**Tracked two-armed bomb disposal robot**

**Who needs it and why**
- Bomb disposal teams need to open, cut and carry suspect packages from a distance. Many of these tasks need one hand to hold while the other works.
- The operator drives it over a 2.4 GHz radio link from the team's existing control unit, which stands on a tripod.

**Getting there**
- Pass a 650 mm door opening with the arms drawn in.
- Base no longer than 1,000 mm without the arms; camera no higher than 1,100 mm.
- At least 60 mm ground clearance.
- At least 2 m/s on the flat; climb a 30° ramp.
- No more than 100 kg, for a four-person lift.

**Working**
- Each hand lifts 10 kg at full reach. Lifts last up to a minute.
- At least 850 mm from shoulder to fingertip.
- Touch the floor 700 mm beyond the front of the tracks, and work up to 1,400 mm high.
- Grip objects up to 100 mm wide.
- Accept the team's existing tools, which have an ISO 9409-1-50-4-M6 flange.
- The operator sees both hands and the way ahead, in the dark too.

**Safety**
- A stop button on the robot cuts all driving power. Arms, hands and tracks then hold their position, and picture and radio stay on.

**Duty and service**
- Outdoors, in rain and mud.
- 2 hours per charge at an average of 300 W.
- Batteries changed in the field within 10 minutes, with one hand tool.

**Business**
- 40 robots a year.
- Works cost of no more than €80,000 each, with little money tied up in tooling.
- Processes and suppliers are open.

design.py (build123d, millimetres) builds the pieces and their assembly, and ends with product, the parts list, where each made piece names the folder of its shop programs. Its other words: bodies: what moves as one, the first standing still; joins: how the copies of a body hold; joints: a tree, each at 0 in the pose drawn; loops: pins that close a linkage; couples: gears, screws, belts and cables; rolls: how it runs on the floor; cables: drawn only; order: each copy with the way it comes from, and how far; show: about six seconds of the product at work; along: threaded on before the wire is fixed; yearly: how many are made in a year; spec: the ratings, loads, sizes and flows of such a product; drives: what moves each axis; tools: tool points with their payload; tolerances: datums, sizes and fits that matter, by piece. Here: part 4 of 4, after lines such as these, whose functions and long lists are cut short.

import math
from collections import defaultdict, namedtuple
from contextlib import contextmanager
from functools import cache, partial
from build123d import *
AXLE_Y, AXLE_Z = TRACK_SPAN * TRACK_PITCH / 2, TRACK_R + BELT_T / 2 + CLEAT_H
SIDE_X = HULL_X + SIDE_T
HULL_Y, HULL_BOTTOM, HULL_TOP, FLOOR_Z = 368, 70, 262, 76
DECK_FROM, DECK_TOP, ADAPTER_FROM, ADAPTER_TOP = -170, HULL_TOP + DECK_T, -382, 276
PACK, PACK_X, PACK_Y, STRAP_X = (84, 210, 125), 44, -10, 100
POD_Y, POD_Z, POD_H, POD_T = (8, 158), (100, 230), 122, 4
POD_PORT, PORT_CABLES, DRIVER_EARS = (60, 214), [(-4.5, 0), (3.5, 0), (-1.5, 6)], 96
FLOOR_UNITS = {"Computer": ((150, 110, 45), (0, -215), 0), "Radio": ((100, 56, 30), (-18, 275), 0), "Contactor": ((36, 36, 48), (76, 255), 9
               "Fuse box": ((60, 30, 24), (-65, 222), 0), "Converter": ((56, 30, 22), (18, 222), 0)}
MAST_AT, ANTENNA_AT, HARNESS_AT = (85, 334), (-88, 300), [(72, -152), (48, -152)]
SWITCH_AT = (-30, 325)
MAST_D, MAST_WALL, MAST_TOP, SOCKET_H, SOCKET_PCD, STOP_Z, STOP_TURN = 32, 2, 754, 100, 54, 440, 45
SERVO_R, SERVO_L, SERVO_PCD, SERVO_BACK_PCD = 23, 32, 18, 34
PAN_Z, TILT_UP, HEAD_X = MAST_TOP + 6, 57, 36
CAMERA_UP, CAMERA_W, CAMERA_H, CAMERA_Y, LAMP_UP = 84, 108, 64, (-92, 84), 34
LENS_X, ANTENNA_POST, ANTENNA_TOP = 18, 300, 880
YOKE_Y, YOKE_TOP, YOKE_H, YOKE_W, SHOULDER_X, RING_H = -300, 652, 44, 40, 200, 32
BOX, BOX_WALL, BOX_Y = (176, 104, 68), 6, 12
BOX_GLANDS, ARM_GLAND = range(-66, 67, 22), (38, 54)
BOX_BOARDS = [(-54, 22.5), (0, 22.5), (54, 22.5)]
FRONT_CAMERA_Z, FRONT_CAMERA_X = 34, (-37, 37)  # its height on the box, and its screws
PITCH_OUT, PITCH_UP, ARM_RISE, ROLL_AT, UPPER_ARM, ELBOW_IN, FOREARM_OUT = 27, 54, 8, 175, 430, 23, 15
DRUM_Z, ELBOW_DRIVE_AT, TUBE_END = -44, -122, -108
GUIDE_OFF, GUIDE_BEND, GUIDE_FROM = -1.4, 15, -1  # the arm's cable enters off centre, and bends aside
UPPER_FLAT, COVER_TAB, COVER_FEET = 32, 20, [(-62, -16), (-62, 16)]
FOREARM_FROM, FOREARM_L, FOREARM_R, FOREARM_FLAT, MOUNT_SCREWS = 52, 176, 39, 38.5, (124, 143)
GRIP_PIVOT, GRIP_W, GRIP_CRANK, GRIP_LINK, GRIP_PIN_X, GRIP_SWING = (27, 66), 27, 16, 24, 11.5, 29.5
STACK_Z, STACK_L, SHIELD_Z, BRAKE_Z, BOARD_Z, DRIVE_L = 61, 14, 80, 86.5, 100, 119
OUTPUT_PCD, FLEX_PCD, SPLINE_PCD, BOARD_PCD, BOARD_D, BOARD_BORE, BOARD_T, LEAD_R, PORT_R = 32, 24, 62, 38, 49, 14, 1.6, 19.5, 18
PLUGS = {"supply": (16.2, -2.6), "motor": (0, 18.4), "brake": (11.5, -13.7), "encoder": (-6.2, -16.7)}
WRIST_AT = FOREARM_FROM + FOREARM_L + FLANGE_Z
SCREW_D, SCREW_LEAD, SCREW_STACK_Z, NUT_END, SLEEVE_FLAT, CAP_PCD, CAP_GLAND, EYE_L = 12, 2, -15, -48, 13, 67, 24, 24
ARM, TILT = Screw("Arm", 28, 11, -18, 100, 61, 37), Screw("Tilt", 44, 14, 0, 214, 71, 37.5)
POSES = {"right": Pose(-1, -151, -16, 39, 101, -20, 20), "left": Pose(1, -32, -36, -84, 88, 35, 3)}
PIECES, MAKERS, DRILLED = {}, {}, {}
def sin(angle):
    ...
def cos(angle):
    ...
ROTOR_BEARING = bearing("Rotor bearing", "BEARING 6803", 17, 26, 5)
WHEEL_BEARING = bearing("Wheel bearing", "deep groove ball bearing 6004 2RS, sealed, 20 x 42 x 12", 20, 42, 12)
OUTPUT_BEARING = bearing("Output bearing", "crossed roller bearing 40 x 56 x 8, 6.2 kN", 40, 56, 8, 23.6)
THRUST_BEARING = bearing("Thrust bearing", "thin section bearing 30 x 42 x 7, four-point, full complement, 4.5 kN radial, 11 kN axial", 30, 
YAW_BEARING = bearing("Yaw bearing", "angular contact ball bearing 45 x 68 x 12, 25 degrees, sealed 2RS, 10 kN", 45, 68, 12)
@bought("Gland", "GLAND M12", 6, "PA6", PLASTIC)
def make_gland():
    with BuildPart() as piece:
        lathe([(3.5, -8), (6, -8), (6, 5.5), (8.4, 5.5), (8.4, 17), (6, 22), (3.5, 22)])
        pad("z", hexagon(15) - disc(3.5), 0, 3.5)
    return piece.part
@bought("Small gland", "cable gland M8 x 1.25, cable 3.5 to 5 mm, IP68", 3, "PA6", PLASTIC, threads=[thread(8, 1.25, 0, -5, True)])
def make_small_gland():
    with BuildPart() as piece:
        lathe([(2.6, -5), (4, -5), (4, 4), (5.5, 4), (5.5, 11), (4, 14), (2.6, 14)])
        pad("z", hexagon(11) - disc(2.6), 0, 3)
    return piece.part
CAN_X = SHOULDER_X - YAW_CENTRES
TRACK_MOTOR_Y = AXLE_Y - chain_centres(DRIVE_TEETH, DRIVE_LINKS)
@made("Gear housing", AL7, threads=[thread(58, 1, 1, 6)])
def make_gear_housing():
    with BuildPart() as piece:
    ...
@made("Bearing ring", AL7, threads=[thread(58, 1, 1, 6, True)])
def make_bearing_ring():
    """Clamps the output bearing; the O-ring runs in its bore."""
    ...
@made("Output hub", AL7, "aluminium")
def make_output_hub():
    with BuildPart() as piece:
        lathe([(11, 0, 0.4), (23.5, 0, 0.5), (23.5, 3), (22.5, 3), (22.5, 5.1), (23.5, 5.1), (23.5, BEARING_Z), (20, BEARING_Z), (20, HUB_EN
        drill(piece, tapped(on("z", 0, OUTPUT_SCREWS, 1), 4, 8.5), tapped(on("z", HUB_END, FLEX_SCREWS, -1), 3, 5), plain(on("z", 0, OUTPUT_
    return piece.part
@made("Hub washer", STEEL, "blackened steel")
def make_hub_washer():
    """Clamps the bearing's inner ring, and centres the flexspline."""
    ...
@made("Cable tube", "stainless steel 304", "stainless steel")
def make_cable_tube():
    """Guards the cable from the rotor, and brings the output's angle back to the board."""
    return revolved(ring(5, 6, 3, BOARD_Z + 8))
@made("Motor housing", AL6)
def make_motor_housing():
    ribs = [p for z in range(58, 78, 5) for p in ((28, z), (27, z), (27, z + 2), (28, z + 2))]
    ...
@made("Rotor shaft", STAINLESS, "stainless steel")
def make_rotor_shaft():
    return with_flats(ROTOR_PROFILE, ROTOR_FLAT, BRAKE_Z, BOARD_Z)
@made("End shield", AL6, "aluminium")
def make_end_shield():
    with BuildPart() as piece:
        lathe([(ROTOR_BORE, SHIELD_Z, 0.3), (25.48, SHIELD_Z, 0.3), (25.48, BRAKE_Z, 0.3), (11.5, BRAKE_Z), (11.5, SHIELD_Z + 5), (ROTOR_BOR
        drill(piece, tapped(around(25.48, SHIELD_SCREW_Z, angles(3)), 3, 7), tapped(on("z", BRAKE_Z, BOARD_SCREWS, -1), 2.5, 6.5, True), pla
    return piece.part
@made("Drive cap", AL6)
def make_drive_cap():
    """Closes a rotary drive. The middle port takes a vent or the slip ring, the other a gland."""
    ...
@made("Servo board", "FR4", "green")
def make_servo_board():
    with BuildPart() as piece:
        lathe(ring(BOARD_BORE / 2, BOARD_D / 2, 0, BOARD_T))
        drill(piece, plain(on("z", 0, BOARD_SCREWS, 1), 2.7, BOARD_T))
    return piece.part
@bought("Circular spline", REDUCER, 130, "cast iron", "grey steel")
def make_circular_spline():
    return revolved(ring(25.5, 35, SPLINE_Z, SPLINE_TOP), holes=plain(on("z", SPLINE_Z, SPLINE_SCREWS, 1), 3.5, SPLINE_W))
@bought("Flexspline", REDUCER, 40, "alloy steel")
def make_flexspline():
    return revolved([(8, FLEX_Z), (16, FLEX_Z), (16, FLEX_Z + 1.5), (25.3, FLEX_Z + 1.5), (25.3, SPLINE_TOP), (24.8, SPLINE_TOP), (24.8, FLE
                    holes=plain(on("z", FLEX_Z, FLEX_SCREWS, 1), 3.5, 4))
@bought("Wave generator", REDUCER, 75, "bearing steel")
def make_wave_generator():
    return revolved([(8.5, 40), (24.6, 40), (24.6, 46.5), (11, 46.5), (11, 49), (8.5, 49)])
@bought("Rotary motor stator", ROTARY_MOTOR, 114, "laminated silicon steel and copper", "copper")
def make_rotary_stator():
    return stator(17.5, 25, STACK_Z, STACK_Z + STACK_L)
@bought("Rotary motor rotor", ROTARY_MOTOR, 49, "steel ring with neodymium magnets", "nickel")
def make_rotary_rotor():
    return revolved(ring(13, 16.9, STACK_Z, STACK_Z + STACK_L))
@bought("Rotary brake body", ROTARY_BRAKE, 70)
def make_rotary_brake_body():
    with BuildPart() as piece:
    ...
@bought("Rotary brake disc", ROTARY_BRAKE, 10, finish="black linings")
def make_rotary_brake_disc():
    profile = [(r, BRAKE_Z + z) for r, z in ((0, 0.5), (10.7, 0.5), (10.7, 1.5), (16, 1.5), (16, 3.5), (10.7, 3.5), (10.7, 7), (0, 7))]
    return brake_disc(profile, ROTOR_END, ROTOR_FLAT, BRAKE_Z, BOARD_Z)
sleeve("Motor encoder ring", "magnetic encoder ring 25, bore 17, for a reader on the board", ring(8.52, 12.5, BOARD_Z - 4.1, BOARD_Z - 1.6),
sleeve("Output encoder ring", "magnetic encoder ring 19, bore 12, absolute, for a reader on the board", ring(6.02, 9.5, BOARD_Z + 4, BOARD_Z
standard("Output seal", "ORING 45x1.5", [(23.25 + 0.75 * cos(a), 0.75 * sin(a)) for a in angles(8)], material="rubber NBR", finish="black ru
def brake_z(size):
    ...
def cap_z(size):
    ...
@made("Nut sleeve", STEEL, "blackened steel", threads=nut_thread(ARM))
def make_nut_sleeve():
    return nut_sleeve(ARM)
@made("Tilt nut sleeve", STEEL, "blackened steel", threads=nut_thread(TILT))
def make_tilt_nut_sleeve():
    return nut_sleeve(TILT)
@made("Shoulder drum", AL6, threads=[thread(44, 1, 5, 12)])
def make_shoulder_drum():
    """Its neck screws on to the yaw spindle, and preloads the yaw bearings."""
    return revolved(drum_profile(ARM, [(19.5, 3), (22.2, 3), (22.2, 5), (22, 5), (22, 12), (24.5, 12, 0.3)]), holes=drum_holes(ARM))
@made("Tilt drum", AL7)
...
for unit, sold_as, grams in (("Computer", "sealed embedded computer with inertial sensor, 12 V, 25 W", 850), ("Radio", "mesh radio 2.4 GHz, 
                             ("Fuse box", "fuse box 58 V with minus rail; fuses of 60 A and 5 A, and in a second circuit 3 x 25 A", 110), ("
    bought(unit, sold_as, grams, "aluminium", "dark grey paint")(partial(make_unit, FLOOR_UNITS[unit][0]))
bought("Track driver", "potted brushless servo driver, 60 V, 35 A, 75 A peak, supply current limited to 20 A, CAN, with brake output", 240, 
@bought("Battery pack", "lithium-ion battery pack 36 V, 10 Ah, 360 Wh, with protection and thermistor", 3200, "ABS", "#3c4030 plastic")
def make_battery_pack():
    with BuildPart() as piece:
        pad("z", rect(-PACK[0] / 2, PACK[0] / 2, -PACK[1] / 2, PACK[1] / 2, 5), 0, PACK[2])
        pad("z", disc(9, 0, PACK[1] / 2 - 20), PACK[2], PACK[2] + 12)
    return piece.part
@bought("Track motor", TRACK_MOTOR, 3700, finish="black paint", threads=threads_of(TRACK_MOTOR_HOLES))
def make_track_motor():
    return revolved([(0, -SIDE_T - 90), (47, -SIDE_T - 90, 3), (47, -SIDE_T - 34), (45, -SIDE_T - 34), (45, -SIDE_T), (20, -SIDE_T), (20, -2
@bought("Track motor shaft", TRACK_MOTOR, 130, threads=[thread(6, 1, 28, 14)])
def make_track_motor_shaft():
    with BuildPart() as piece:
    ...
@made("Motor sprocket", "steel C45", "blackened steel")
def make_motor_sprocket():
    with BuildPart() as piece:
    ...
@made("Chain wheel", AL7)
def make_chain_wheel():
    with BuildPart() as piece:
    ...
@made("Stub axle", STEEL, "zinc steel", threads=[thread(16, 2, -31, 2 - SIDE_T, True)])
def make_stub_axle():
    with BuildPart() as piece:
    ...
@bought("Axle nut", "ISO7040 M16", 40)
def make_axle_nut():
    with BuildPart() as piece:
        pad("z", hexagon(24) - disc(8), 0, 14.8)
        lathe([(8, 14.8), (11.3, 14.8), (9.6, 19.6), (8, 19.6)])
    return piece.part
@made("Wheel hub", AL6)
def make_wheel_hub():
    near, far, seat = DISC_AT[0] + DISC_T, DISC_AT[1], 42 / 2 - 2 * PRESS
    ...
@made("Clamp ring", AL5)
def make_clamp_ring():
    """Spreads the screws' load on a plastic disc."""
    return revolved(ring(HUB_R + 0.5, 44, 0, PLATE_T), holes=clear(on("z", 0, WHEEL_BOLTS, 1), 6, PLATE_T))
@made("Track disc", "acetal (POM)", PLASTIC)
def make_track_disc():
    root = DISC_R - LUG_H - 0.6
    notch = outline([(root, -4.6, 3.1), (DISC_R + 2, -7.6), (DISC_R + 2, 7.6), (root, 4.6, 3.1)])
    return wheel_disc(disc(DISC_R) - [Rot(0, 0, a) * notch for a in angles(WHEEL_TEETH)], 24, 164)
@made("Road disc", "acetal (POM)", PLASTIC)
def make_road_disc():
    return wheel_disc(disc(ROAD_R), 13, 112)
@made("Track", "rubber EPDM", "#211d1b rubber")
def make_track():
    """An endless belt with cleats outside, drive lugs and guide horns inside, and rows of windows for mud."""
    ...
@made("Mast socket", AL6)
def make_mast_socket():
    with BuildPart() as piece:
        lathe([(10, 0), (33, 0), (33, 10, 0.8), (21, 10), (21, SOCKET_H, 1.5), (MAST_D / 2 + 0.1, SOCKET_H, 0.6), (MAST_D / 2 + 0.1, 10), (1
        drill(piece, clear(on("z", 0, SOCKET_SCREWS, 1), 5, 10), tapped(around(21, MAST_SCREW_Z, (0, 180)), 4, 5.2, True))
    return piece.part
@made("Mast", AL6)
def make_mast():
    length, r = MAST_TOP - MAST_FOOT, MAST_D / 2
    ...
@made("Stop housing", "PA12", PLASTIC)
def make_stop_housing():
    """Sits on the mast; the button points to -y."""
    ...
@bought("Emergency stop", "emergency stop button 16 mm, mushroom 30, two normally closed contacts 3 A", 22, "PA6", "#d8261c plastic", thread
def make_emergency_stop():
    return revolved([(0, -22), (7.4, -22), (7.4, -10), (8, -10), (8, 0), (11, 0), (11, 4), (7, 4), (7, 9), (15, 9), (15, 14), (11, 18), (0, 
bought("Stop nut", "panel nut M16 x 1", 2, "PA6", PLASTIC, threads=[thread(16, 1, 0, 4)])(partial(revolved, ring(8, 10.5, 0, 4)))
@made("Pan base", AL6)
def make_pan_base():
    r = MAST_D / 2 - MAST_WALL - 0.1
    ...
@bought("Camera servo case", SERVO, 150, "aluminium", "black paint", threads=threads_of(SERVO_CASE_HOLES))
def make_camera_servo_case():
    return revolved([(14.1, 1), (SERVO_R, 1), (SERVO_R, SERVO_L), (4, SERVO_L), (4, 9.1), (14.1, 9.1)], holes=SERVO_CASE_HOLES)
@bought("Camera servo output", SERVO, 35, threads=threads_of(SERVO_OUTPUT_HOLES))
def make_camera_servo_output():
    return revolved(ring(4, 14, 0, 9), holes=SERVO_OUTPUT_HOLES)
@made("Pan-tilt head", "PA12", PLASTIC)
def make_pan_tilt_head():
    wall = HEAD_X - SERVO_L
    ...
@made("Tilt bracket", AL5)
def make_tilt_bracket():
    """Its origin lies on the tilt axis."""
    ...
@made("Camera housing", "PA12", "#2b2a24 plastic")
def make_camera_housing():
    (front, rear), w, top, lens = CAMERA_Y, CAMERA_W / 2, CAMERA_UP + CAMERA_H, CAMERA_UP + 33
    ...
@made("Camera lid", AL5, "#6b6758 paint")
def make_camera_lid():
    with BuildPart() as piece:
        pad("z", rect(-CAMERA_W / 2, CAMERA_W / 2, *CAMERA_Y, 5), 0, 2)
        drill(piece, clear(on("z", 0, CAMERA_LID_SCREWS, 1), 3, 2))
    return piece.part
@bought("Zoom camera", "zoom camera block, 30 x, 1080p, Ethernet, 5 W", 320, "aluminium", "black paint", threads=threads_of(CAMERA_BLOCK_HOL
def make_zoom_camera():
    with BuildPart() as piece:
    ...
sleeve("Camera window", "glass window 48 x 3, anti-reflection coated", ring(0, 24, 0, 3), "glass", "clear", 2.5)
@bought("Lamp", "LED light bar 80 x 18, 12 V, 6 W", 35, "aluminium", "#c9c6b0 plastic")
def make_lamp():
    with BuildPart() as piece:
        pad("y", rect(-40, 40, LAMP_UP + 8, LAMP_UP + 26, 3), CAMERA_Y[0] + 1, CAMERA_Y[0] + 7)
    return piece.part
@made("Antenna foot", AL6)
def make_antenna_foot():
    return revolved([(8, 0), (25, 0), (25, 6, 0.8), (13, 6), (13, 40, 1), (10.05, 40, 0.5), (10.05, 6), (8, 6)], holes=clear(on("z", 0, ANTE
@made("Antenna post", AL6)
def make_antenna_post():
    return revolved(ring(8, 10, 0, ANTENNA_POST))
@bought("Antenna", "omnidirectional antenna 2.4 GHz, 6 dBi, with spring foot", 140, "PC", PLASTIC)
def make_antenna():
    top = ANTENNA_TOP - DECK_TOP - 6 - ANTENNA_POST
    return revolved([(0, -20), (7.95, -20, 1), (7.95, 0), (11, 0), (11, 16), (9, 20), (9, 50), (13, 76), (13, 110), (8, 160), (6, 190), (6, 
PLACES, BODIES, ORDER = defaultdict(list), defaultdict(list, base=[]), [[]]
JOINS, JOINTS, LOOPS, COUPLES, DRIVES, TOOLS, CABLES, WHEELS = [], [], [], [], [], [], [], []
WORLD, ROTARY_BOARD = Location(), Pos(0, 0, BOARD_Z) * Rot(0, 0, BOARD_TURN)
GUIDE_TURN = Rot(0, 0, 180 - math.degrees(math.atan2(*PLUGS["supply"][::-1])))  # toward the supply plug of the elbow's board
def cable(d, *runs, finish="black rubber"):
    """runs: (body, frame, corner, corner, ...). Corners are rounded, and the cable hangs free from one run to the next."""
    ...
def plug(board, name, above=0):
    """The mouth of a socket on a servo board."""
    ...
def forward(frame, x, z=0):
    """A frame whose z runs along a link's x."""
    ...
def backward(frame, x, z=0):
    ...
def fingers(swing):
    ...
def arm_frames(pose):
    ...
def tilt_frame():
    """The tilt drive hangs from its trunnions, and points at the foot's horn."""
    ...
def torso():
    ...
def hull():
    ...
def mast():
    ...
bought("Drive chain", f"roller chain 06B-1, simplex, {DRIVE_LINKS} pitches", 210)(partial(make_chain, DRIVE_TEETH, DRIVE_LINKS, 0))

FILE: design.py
# ---------------------------------------------------------------- cables
def top(name, x=0, y=0):
    size, place, _ = FLOOR_UNITS[name]
    return place[0] + x, place[1] + y, FLOOR_Z + size[2]


def over(start, z, end, *between):
    """Up from one terminal, along at the height z, and down to the other."""
    return start, *[(*p[:2], z) for p in (start, *between, end)], end

def wire_base():
    hull_cable = lambda d, *corners, **finish: cable(d, ("base", WORLD, *corners), **finish)
    for s, x in ((-1, -23), (1, -14)):
        hull_cable(6, *over((s * PACK_X, PACK_Y + PACK[1] / 2 - 20, FLOOR_Z + PACK[2] + 12), 244, top("Fuse box", x, -8)), finish="red silicone")
    hull_cable(6, *over(top("Fuse box", 23, 8), 150, top("Contactor", -12, -12)), finish="red silicone")
    hull_cable(6, *over(top("Contactor", -12, 0), 160, top("Fuse box", 14, 8)), finish="red silicone")
    switch = lambda x: (SWITCH_AT[0] + x, SWITCH_AT[1], DECK_TOP - 37)
    hull_cable(4, *over(top("Fuse box", -7, 8), 190, switch(-3)))
    hull_cable(4, *over(switch(3), 182, top("Converter", 18, -8)))
    hull_cable(3, (46, 222, 90), (70, 222, 90), (70, 237, 90), finish="yellow plastic")
    hull_cable(4, (18, 233, 90), (18, 247, 90))
    hull_cable(4, *over(top("Converter", -12, -8), 227, top("Computer", 6, 30)))
    hull_cable(4, *over(top("Radio", 10), 221, top("Computer", -8, 30)), finish="green plastic")
    hull_cable(5, top("Radio", -40, 20), (-58, 295, 140), (*ANTENNA_AT, 200), (*ANTENNA_AT, DECK_TOP + ANTENNA_POST - 14))
    feed, motor, bus = shifted(PORT_CABLES, POD_PORT)
    driver = SIDE_X + POD_H - 14
    for s, start, lane in ((1, top("Fuse box", 23, -8), (50, 150)), (-1, top("Fuse box", -4, -8), (-68, 150))):
        hull_cable(6, *over(start, feed[1], (s * driver, feed[0], 195), lane, (s * 66, feed[0] + 44), (s * 66, feed[0])), finish="red silicone")
        hull_cable(8, (s * 82, TRACK_MOTOR_Y - 17, AXLE_Z + 42), (s * 82, TRACK_MOTOR_Y - 30, motor[1]), (s * 82, *motor), (s * 150, *motor), (s * 185, motor[0], 180), (s * (driver - 14), motor[0], 180))
        hull_cable(3, *over(top("Computer", s * 66, 30), bus[1], (s * (driver + 8), bus[0], 195), (s * 80, bus[0])), finish="green plastic")


def wire_mast():
    x, y = MAST_AT
    pan, tilt = Pos(x, y, PAN_Z), Pos(x, y, PAN_Z + TILT_UP)
    cable(3, ("base", WORLD, *[(x + r * sin(STOP_TURN), y - r * cos(STOP_TURN), z) for r, z in ((24, STOP_Z), (2.3, STOP_Z), (2.3, 200))], (88, 267, 170), top("Contactor", 12, 12)), finish="yellow plastic")
    cable(4, ("base", WORLD, top("Computer", 20, 30), (20, -185, 234), (20, 280, 234), (x, y + 1.8, 234), (x, y + 1.8, STOP_Z + 40), (x, y, MAST_TOP - 60), (x, y, PAN_Z)),
          ("camera pan", pan, (0, 0, 10), (0, 0, SERVO_L - 2), (-10, 0, SERVO_L + 8), (-14, 0, TILT_UP), (10, 0, TILT_UP)),
          ("camera", tilt, (HEAD_X, 0, 0), (HEAD_X + 26, 0, 0), (HEAD_X + 26, 70, 10), (40, 56, 50), (40, 56, CAMERA_UP + 24), (36, 36, CAMERA_UP + 24)))
    cable(2, ("camera pan", pan, (-5, 6, SERVO_L), (-5, 6, TILT_UP - 14), (-8, 2, TILT_UP - 3), (HEAD_X - SERVO_L, 2, TILT_UP - 3)))
    cable(2.5, ("camera", tilt, (-12, -50, CAMERA_UP + 20), (-12, -64, CAMERA_UP + 20), (0, -66, LAMP_UP + 17), (0, CAMERA_Y[0] + 7, LAMP_UP + 17)))


def wire_torso():
    yoke, drum = Pos(0, YOKE_Y, YOKE_TOP), tilt_frame()[0]
    boards, controller, supply = [Pos(*p, 11) * Rot(0, 0, 60) for p in BOX_BOARDS], BOX[2] - 19, plug(ROTARY_BOARD, "supply")
    gland = lambda x, end, *down: ("torso", yoke, *down, (x, 112, 28), (x, 54, 28), (*end[:2], 28), end)
    feeds = [(6.5, 22, top("Fuse box", 5, 8), (-60, 230, 172), (76, 228, 172), (76, 228, 229), (*HARNESS_AT[0], 229)), (5, 0, top("Computer", 48, 10), (48, -205, 180), (*HARNESS_AT[1], 215))]
    for (x, y), (d, port, *lane) in zip(HARNESS_AT, feeds):
        beside = x / 2 + 30  # the harness runs forward to the hinge, so that the tilt asks little length of it
        cable(d, ("base", WORLD, *lane, (x, y, DECK_TOP + 62), (beside, y - 70, DECK_TOP + 62)),
              gland(port, (port, 30, controller), (beside, 6, -290), (beside, 6, -255), (x - 14, 95, -230), (x - 14, 130, -110), (port, 112, -40)))
    cable(5, ("tilt drum", drum, (CAP_GLAND, 0, brake_z(TILT) + 1), (CAP_GLAND, 0, cap_z(TILT) - 19)), gland(-22, plug(boards[1], "motor"), (0, 57, -YOKE_H), (0, 57, -20), (-22, 112, -20)))
    cable(3, ("torso", yoke, (0, 25.5, controller), (0, 25.5, FRONT_CAMERA_Z), (0, -YOKE_W, FRONT_CAMERA_Z)))  # the front camera's cores leave the Ethernet cable at its plug
    for board, (x, y) in zip(boards, BOX_BOARDS):
        cable(4, ("torso", yoke, plug(board, "supply"), plug(board, "supply", 12), (x * 0.7 + 4, y - 4, controller)))
        for small in ("brake", "encoder"):  # cores that leave the motor's cable at its plug
            cable(1.5, ("torso", yoke, plug(board, "motor"), plug(board, "motor", 7), plug(board, small, 7), plug(board, small, -3)), finish="yellow plastic")
    for side, pose in POSES.items():
        s, f = pose.side, arm_frames(pose)
        shoulder, root, upper, fore, hand = [f"{side} {link}" for link in ("shoulder", "arm root", "upper arm", "forearm", "hand")]
        cable(5, (shoulder, f.shoulder, (-CAP_GLAND, 0, DRUM_Z + brake_z(ARM) + 1), (-CAP_GLAND, 0, DRUM_Z + cap_z(ARM) - 22)), gland(s * 66, plug(boards[1 + s], "motor"), (s * 150, 22, -176), (s * 66, 112, -176)))
        can = s * (CAN_X - PORT_R)
        socket = (s * (CAN_X - supply[1]), -s * supply[0], -supply[2])
        cable(5, gland(s * 44, (s * 38, 30, controller), socket, (can, 0, 5 - DRIVE_L), (can, 0, -166), (s * 62, 70, -166), (s * 44, 112, -120)))
        tube, wrist = forward(f.upper, ROLL_AT - UPPER_ARM), backward(f.fore, WRIST_AT, FOREARM_OUT)
        roll, brake = backward(f.root, ROLL_AT, ARM_RISE), UPPER_BRAKE_Z - ARM.brake
        elbow_board, aside = Pos(0, 0, brake - 6) * Rot(0, 180, 0), math.hypot(*PLUGS["supply"])
        cable(5, ("torso", yoke, (s * 45, *ARM_GLAND), (s * 126, *ARM_GLAND), (s * 138, 32, 100), (s * 166, 22, 110)),
              (root, f.root, (-6, 0, 29), (4, 0, 27), (24, 0, ARM_RISE + 6), (ROOT_END - 1, 0, ARM_RISE + 6), (ROOT_END + 10, 0, ARM_RISE + 1.8), (ROOT_END + 30, 0, ARM_RISE)),
              (upper, tube * GUIDE_TURN, (GUIDE_OFF, 0, -10), (GUIDE_OFF, 0, 8.7), (aside, 0, 17), (aside, 0, plug(elbow_board, "supply")[2])))
        cable(2.5, (root, roll, (8, 2.5, DRIVE_L + 4), (8, 3, DRIVE_L - 3), (*supply[:2], DRIVE_L - 3), supply))
        cable(3, (upper, tube, (24, 0, UPPER_BRAKE_Z + 1), (24, 0, brake - 1), (26.6, 0, brake - 5), (26.6, 0, brake - 16), plug(elbow_board, "motor", 10), plug(elbow_board, "motor")), finish="red silicone")
        for small, y in (("brake", -1), ("encoder", -2.5)):
            cable(1.2, (upper, tube, (24, y, brake), (24, y, brake - 2), (26, y - 3, brake - 5), (26, y - 3, brake - 14), (17, y - 14, brake - 20), plug(elbow_board, small, 5), plug(elbow_board, small, -3)), finish="yellow plastic")
        groove = UPPER_FLAT + 3.2
        cable(4, (upper, tube, (-16, 10, brake - 6 - BOARD_T), (-16, 10, 14), (10, 10, 14), (10, 0, 44), (groove, 0, 44), (groove, 0, UPPER_ARM - ROLL_AT - 22)),  # the loop pays out as the elbow bends
              (fore, f.fore, (-14, 0, FOREARM_OUT + 22), (FOREARM_FROM + 14, 0, FOREARM_OUT + 22), (96, PORT_R, FOREARM_OUT + 1.3), (WRIST_AT - DRIVE_L + 4, PORT_R, FOREARM_OUT + 1.3),
               (WRIST_AT - supply[2], supply[1], FOREARM_OUT + supply[0] + 3)))
        cable(2.5, (fore, wrist, supply, (-2.1, PORT_R, DRIVE_L - 4), (-2.1, PORT_R, DRIVE_L + 42), (0, 0, DRIVE_L + 42), (0, 0, DRIVE_L + 29)))
        cable(3, (hand, backward(f.hand, 0), (0, 0, DRIVE_L - 10), (0, 0, -13)))


def copies(piece):
    return [place * MAKERS[piece]() for place in PLACES[piece]]


hull()
mast()
torso()
wire_base()
wire_mast()
wire_torso()

if __name__ == "__main__":
    assembly = Compound(children=[
        *copies("Belly"),  # Belly
        *copies("Side plate"),  # Side plate
        *copies("Battery frame"),  # Battery frame
        *copies("Stub axle"),  # Stub axle
        *copies("Washer M16"),  # Washer M16
        *copies("Axle nut"),  # Axle nut
        *copies("Track motor"),  # Track motor
        *copies("Track motor shaft"),  # Track motor shaft
        *copies("Heavy washer M6"),  # Heavy washer M6
        *copies("Button screw M6x20, thread lock"),  # Button screw M6x20, thread lock
        *copies("Motor sprocket"),  # Motor sprocket
        *copies("Large washer M6"),  # Large washer M6
        *copies("Button screw M6x12, thread lock"),  # Button screw M6x12, thread lock
        *copies("Wheel hub"),  # Wheel hub
        *copies("Wheel bearing outer ring"),  # Wheel bearing outer ring
        *copies("Wheel bearing inner ring"),  # Wheel bearing inner ring
        *copies("Track disc"),  # Track disc
        *copies("Clamp ring"),  # Clamp ring
        *copies("Button screw M6x25, thread lock"),  # Button screw M6x25, thread lock
        *copies("Large washer M8"),  # Large washer M8
        *copies("Button screw M8x16, thread lock"),  # Button screw M8x16, thread lock
        *copies("Road disc"),  # Road disc
        *copies("Chain wheel"),  # Chain wheel
        *copies("Cap screw M6x45, class 12.9, thread lock"),  # Cap screw M6x45, class 12.9, thread lock
        *copies("Drive chain"),  # Drive chain
        *copies("Port seal"),  # Port seal
        *copies("Side pod"),  # Side pod
        *copies("Button screw M5x12, thread lock"),  # Button screw M5x12, thread lock
        *copies("Ribbed panel"),  # Ribbed panel
        *copies("Track driver"),  # Track driver
        *copies("Button screw M4x8, thread lock"),  # Button screw M4x8, thread lock
        *copies("Button screw M4x12, thread lock"),  # Button screw M4x12, thread lock
        *copies("Track"),  # Track
        *copies("Computer"),  # Computer
        *copies("Radio"),  # Radio
        *copies("Contactor"),  # Contactor
        *copies("Fuse box"),  # Fuse box
        *copies("Converter"),  # Converter
        *copies("Battery pack"),  # Battery pack
        *copies("Battery strap"),  # Battery strap
        *copies("Strap pad"),  # Strap pad
        *copies("Button screw M4x10, nylon patch"),  # Button screw M4x10, nylon patch
        *copies("Deck"),  # Deck
        *copies("Main switch"),  # Main switch
        *copies("Switch nut"),  # Switch nut
        *copies("Grommet 8x12x6"),  # Grommet 8x12x6
        *copies("Button screw M4x16, thread lock"),  # Button screw M4x16, thread lock
        *copies("Hatch gasket"),  # Hatch gasket
        *copies("Battery hatch"),  # Battery hatch
        *copies("Button screw M4x20, nylon patch"),  # Button screw M4x20, nylon patch
        *copies("Gland"),  # Gland
        *copies("Adapter plate"),  # Adapter plate
        *copies("Cap screw M4x25, class 12.9, thread lock"),  # Cap screw M4x25, class 12.9, thread lock
        *copies("Mast socket"),  # Mast socket
        *copies("Button screw M5x16, thread lock"),  # Button screw M5x16, thread lock
        *copies("Mast"),  # Mast
        *copies("Stop housing"),  # Stop housing
        *copies("Emergency stop"),  # Emergency stop
        *copies("Stop nut"),  # Stop nut
        *copies("Tapping screw 2.9x9.5"),  # Tapping screw 2.9x9.5
        *copies("Pan-tilt head"),  # Pan-tilt head
        *copies("Camera servo case"),  # Camera servo case
        *copies("Camera servo output"),  # Camera servo output
        *copies("Button screw M3x10, thread lock"),  # Button screw M3x10, thread lock
        *copies("Pan base"),  # Pan base

        *copies("Cap screw M3x30, class 12.9, thread lock"),  # Cap screw M3x30, class 12.9, thread lock
        *copies("Button screw M3x8, thread lock"),  # Button screw M3x8, thread lock
        *copies("Camera housing"),  # Camera housing
        *copies("Zoom camera"),  # Zoom camera
        *copies("Tilt bracket"),  # Tilt bracket
        *copies("Grommet 4x7x4"),  # Grommet 4x7x4
        *copies("Camera window"),  # Camera window
        *copies("Lamp"),  # Lamp
        *copies("Camera lid"),  # Camera lid
        *copies("Button screw M3x6, thread lock"),  # Button screw M3x6, thread lock
        *copies("Antenna foot"),  # Antenna foot
        *copies("Antenna post"),  # Antenna post
        *copies("Antenna"),  # Antenna
        *copies("Dowel pin 6x16"),  # Dowel pin 6x16
        *copies("Foot"),  # Foot
        *copies("Cap screw M8x25, class 12.9, thread lock"),  # Cap screw M8x25, class 12.9, thread lock
        *copies("Flanged bush 20x11.5"),  # Flanged bush 20x11.5
        *copies("Column"),  # Column
        *copies("Hinge pin"),  # Hinge pin
        *copies("Tilt drum"),  # Tilt drum
        *copies("Bush 12x8"),  # Bush 12x8
        *copies("Bush 12x6"),  # Bush 12x6
        *copies("Tilt nut sleeve"),  # Tilt nut sleeve
        *copies("Thrust bearing outer ring"),  # Thrust bearing outer ring
        *copies("Thrust bearing inner ring"),  # Thrust bearing inner ring
        *copies("Shaft circlip"),  # Shaft circlip
        *copies("Tilt ball nut"),  # Tilt ball nut
        *copies("Tilt ball screw"),  # Tilt ball screw
        *copies("Bore circlip"),  # Bore circlip
        *copies("Tilt motor rotor"),  # Tilt motor rotor
        *copies("Screw encoder ring"),  # Screw encoder ring
        *copies("Tilt motor stator"),  # Tilt motor stator
        *copies("Tilt brake body"),  # Tilt brake body
        *copies("Tilt brake disc"),  # Tilt brake disc
        *copies("Screw encoder reader"),  # Screw encoder reader
        *copies("Button screw M3x12, thread lock"),  # Button screw M3x12, thread lock
        *copies("Drum cap"),  # Drum cap
        *copies("Small gland"),  # Small gland
        *copies("Tilt tail tube"),  # Tilt tail tube
        *copies("Rod eye"),  # Rod eye
        *copies("Bush 10x15"),  # Bush 10x15
        *copies("Trunnion"),  # Trunnion
        *copies("Dowel pin 10x35"),  # Dowel pin 10x35
        *copies("Column cover"),  # Column cover
        *copies("Dowel pin 5x14"),  # Dowel pin 5x14
        *copies("Yoke"),  # Yoke
        *copies("Gear housing"),  # Gear housing
        *copies("Output hub"),  # Output hub
        *copies("Output seal"),  # Output seal
        *copies("Dowel pin 5x12"),  # Dowel pin 5x12
        *copies("Output bearing outer ring"),  # Output bearing outer ring
        *copies("Output bearing inner ring"),  # Output bearing inner ring
        *copies("Cable tube"),  # Cable tube
        *copies("Hub washer"),  # Hub washer
        *copies("Flexspline"),  # Flexspline
        *copies("Cap screw M3x12, class 12.9, thread lock"),  # Cap screw M3x12, class 12.9, thread lock
        *copies("Bearing ring"),  # Bearing ring
        *copies("Circular spline"),  # Circular spline
        *copies("Motor housing"),  # Motor housing
        *copies("Rotor bearing outer ring"),  # Rotor bearing outer ring
        *copies("Rotor bearing inner ring"),  # Rotor bearing inner ring
        *copies("Rotary motor stator"),  # Rotary motor stator
        *copies("Rotor shaft"),  # Rotor shaft
        *copies("Rotary motor rotor"),  # Rotary motor rotor
        *copies("Wave generator"),  # Wave generator
        *copies("End shield"),  # End shield
        *copies("Grommet 3x5x6.5"),  # Grommet 3x5x6.5
        *copies("Rotary brake body"),  # Rotary brake body
        *copies("Rotary brake disc"),  # Rotary brake disc
        *copies("Motor encoder ring"),  # Motor encoder ring
        *copies("Servo board"),  # Servo board
        *copies("Cap screw M2.5x20, class 12.9, thread lock"),  # Cap screw M2.5x20, class 12.9, thread lock
        *copies("Cap screw M3x16, class 12.9, thread lock"),  # Cap screw M3x16, class 12.9, thread lock
        *copies("Output encoder ring"),  # Output encoder ring
        *copies("Drive cap"),  # Drive cap
        *copies("Vent plug"),  # Vent plug
        *copies("Yaw pinion"),  # Yaw pinion
        *copies("Countersunk screw M4x16, thread lock"),  # Countersunk screw M4x16, thread lock
        *copies("Yaw bearing outer ring"),  # Yaw bearing outer ring
        *copies("Yaw bearing inner ring"),  # Yaw bearing inner ring
        *copies("Yaw spacer"),  # Yaw spacer
        *copies("Yaw spindle"),  # Yaw spindle
        *copies("Dowel pin 6x12"),  # Dowel pin 6x12
        *copies("Turret"),  # Turret
        *copies("Cap screw M5x16, class 12.9, thread lock"),  # Cap screw M5x16, class 12.9, thread lock
        *copies("Left-hand chain guard"),  # Left-hand chain guard
        *copies("Right-hand chain guard"),  # Right-hand chain guard
        *copies("Shoulder drum"),  # Shoulder drum
        *copies("Nut sleeve"),  # Nut sleeve
        *copies("Arm ball nut"),  # Arm ball nut
        *copies("Arm ball screw"),  # Arm ball screw
        *copies("Arm motor rotor"),  # Arm motor rotor
        *copies("Arm motor stator"),  # Arm motor stator
        *copies("Arm brake body"),  # Arm brake body
        *copies("Arm brake disc"),  # Arm brake disc
        *copies("Tail tube"),  # Tail tube
        *copies("Shoulder link"),  # Shoulder link
        *copies("Bush 8x8"),  # Bush 8x8
        *copies("Crosshead piston"),  # Crosshead piston
        *copies("Dowel pin 8x22"),  # Dowel pin 8x22
        *copies("Cap screw M6x16, class 12.9, thread lock"),  # Cap screw M6x16, class 12.9, thread lock
        *copies("Electronics box"),  # Electronics box
        *copies("Board spacer"),  # Board spacer
        *copies("Cap screw M2.5x12, class 12.9, thread lock"),  # Cap screw M2.5x12, class 12.9, thread lock
        *copies("Front camera"),  # Front camera
        *copies("Lid gasket"),  # Lid gasket
        *copies("Box lid"),  # Box lid
        *copies("Arm controller"),  # Arm controller
        *copies("Cap screw M2.5x6, class 12.9, thread lock"),  # Cap screw M2.5x6, class 12.9, thread lock
        *copies("Front plate"),  # Front plate
        *copies("Handle bracket"),  # Handle bracket
        *copies("Handle bar"),  # Handle bar
        *copies("Arm root"),  # Arm root
        *copies("Grommet 5x10x6"),  # Grommet 5x10x6
        *copies("Button screw M4x6, thread lock"),  # Button screw M4x6, thread lock
        *copies("Flanged bush 12x9"),  # Flanged bush 12x9
        *copies("Upper arm tube"),  # Upper arm tube
        *copies("Cap screw M4x14, class 12.9, thread lock"),  # Cap screw M4x14, class 12.9, thread lock
        *copies("Cable guide"),  # Cable guide
        *copies("Cap screw M2.5x10, class 12.9, thread lock"),  # Cap screw M2.5x10, class 12.9, thread lock
        *copies("Elbow housing"),  # Elbow housing
        *copies("Elbow link"),  # Elbow link
        *copies("Button screw M4x10, thread lock"),  # Button screw M4x10, thread lock
        *copies("Cable cover"),  # Cable cover
        *copies("Pivot pin"),  # Pivot pin
        *copies("Button screw M6x10, thread lock"),  # Button screw M6x10, thread lock
        *copies("Dowel pin 8x28"),  # Dowel pin 8x28
        *copies("Slip ring case"),  # Slip ring case
        *copies("Slip ring rotor"),  # Slip ring rotor
        *copies("Forearm tube"),  # Forearm tube
        *copies("Forearm bracket"),  # Forearm bracket
        *copies("Grommet 4x7x8"),  # Grommet 4x7x8
        *copies("Accessory mount"),  # Accessory mount
        *copies("Wrist flange"),  # Wrist flange
        *copies("Tool coupling"),  # Tool coupling
        *copies("Gripper half"),  # Gripper half
        *copies("Gripper nut"),  # Gripper nut
        *copies("Gripper link"),  # Gripper link
        *copies("Dowel pin 5x18"),  # Dowel pin 5x18
        *copies("Finger crank"),  # Finger crank
        *copies("Cap screw M3x35, class 12.9, thread lock"),  # Cap screw M3x35, class 12.9, thread lock
        *copies("Finger carrier"),  # Finger carrier
        *copies("Finger shaft"),  # Finger shaft
        *copies("Button screw M5x8, thread lock"),  # Button screw M5x8, thread lock
        *copies("Finger"),  # Finger
        *copies("Finger pad"),  # Finger pad
        *copies("Tool plate"),  # Tool plate
        *copies("Gripper motor"),  # Gripper motor
        *copies("Gripper spindle"),  # Gripper spindle
        *copies("Countersunk screw M3x16, thread lock"),  # Countersunk screw M3x16, thread lock
        *copies("Cap screw M4x20, class 12.9, thread lock"),  # Cap screw M4x20, class 12.9, thread lock
    ])

product = {
    "name": "Tracked dual-arm bomb disposal robot",
    "yearly": 40,
    "pieces": {name: entry for name, entry in PIECES.items() if name in PLACES},
    "bodies": BODIES,
    "joins": JOINS,
    "joints": JOINTS,
    "loops": LOOPS,
    "couples": COUPLES,
    "drives": DRIVES,
    "tools": TOOLS,
    "rolls": {"along": [0, -1, 0], "wheels": WHEELS},
    # Every cable has a core for each lead, plus and minus; the minus cores meet on the fuse box's rail.
    # Drive rail: 36 V from two packs, through the 60 A fuse and the contactor, then a 25 A fuse each to the two pods and the torso. Each servo board makes its brake's 24 V by PWM.
    # Logic rail: the 5 A fuse and the main switch on the deck feed the converter (12 V, 6 A) and the contactor's coil.
    # The stop button on the mast lies in the coil's circuit: it cuts every drive, and the spring brakes close.
    # Track motors, brakes, encoders: a driver of 35 A, 75 A peak, in each pod, which draws 20 A at most; a 6 mm cable from the fuse box, an 8 mm cable (4 mm2 a phase) to the motor, 3 mm CAN from the computer.
    # Yaw, roll, wrist: a servo board in each rotary drive, which reads both encoder rings and feeds winding and brake (3 mm lead); 5 mm power and CAN cable.
    # Tilt and pitch: three servo boards in the box, with a 5 mm cable to winding, brake and encoder. Elbow: a servo board behind its brake.
    # Grippers: driver in the motor, fed through the wrist's slip ring. Arm controller: 6.5 mm power and 5 mm Ethernet cable from the deck.
    # Front camera: 12 V from the logic rail and an Ethernet line of its own, in further cores of that 5 mm cable, so it stays on when the drives are cut.
    # Computer, radio, camera, lamp and camera servos: 12 V; the mast's 4 mm cable carries it with Ethernet and CAN. There is no fan.
    "cables": CABLES,
    "order": ORDER[0],
    "show": [
        {"move": {"roll": 300, "camera pan": -25, "camera tilt": 15, "right pitch": 25, "left pitch": 25, "right yaw": -12, **fingers(GRIP_SWING)}, "seconds": 1.5},
        {"move": {"tilt": 30, "right pitch": 12, "right yaw": 15, "right elbow": -25, "right roll": 20, "left yaw": 10, "left pitch": 18, "left elbow": 10, "left roll": -10, "camera pan": 0, "camera tilt": 25}, "seconds": 1.6},
        {"move": {**fingers(0), "right wrist": 60, "left wrist": -90}, "seconds": 0.9},
        {"move": {"tilt": -10, "right pitch": 45, "left pitch": 55, "right roll": 45, "right elbow": -45, "left elbow": -30, "left yaw": 25, "right wrist": 180, "camera tilt": 0}, "seconds": 1.6},
        {"move": {"roll": 0, "camera pan": 60}, "seconds": 1.2},
    ],
    "tolerances": {"together": [["Adapter plate", "Foot"], ["Column", "Yoke"]]},
    "spec": {"grams": 80000, "volts": 36, "watts": 300, "run_hours": 2, "use": "vehicle, outdoor"},  # mass: base 50 kg, torso and arms 23 kg, the rest estimated
}
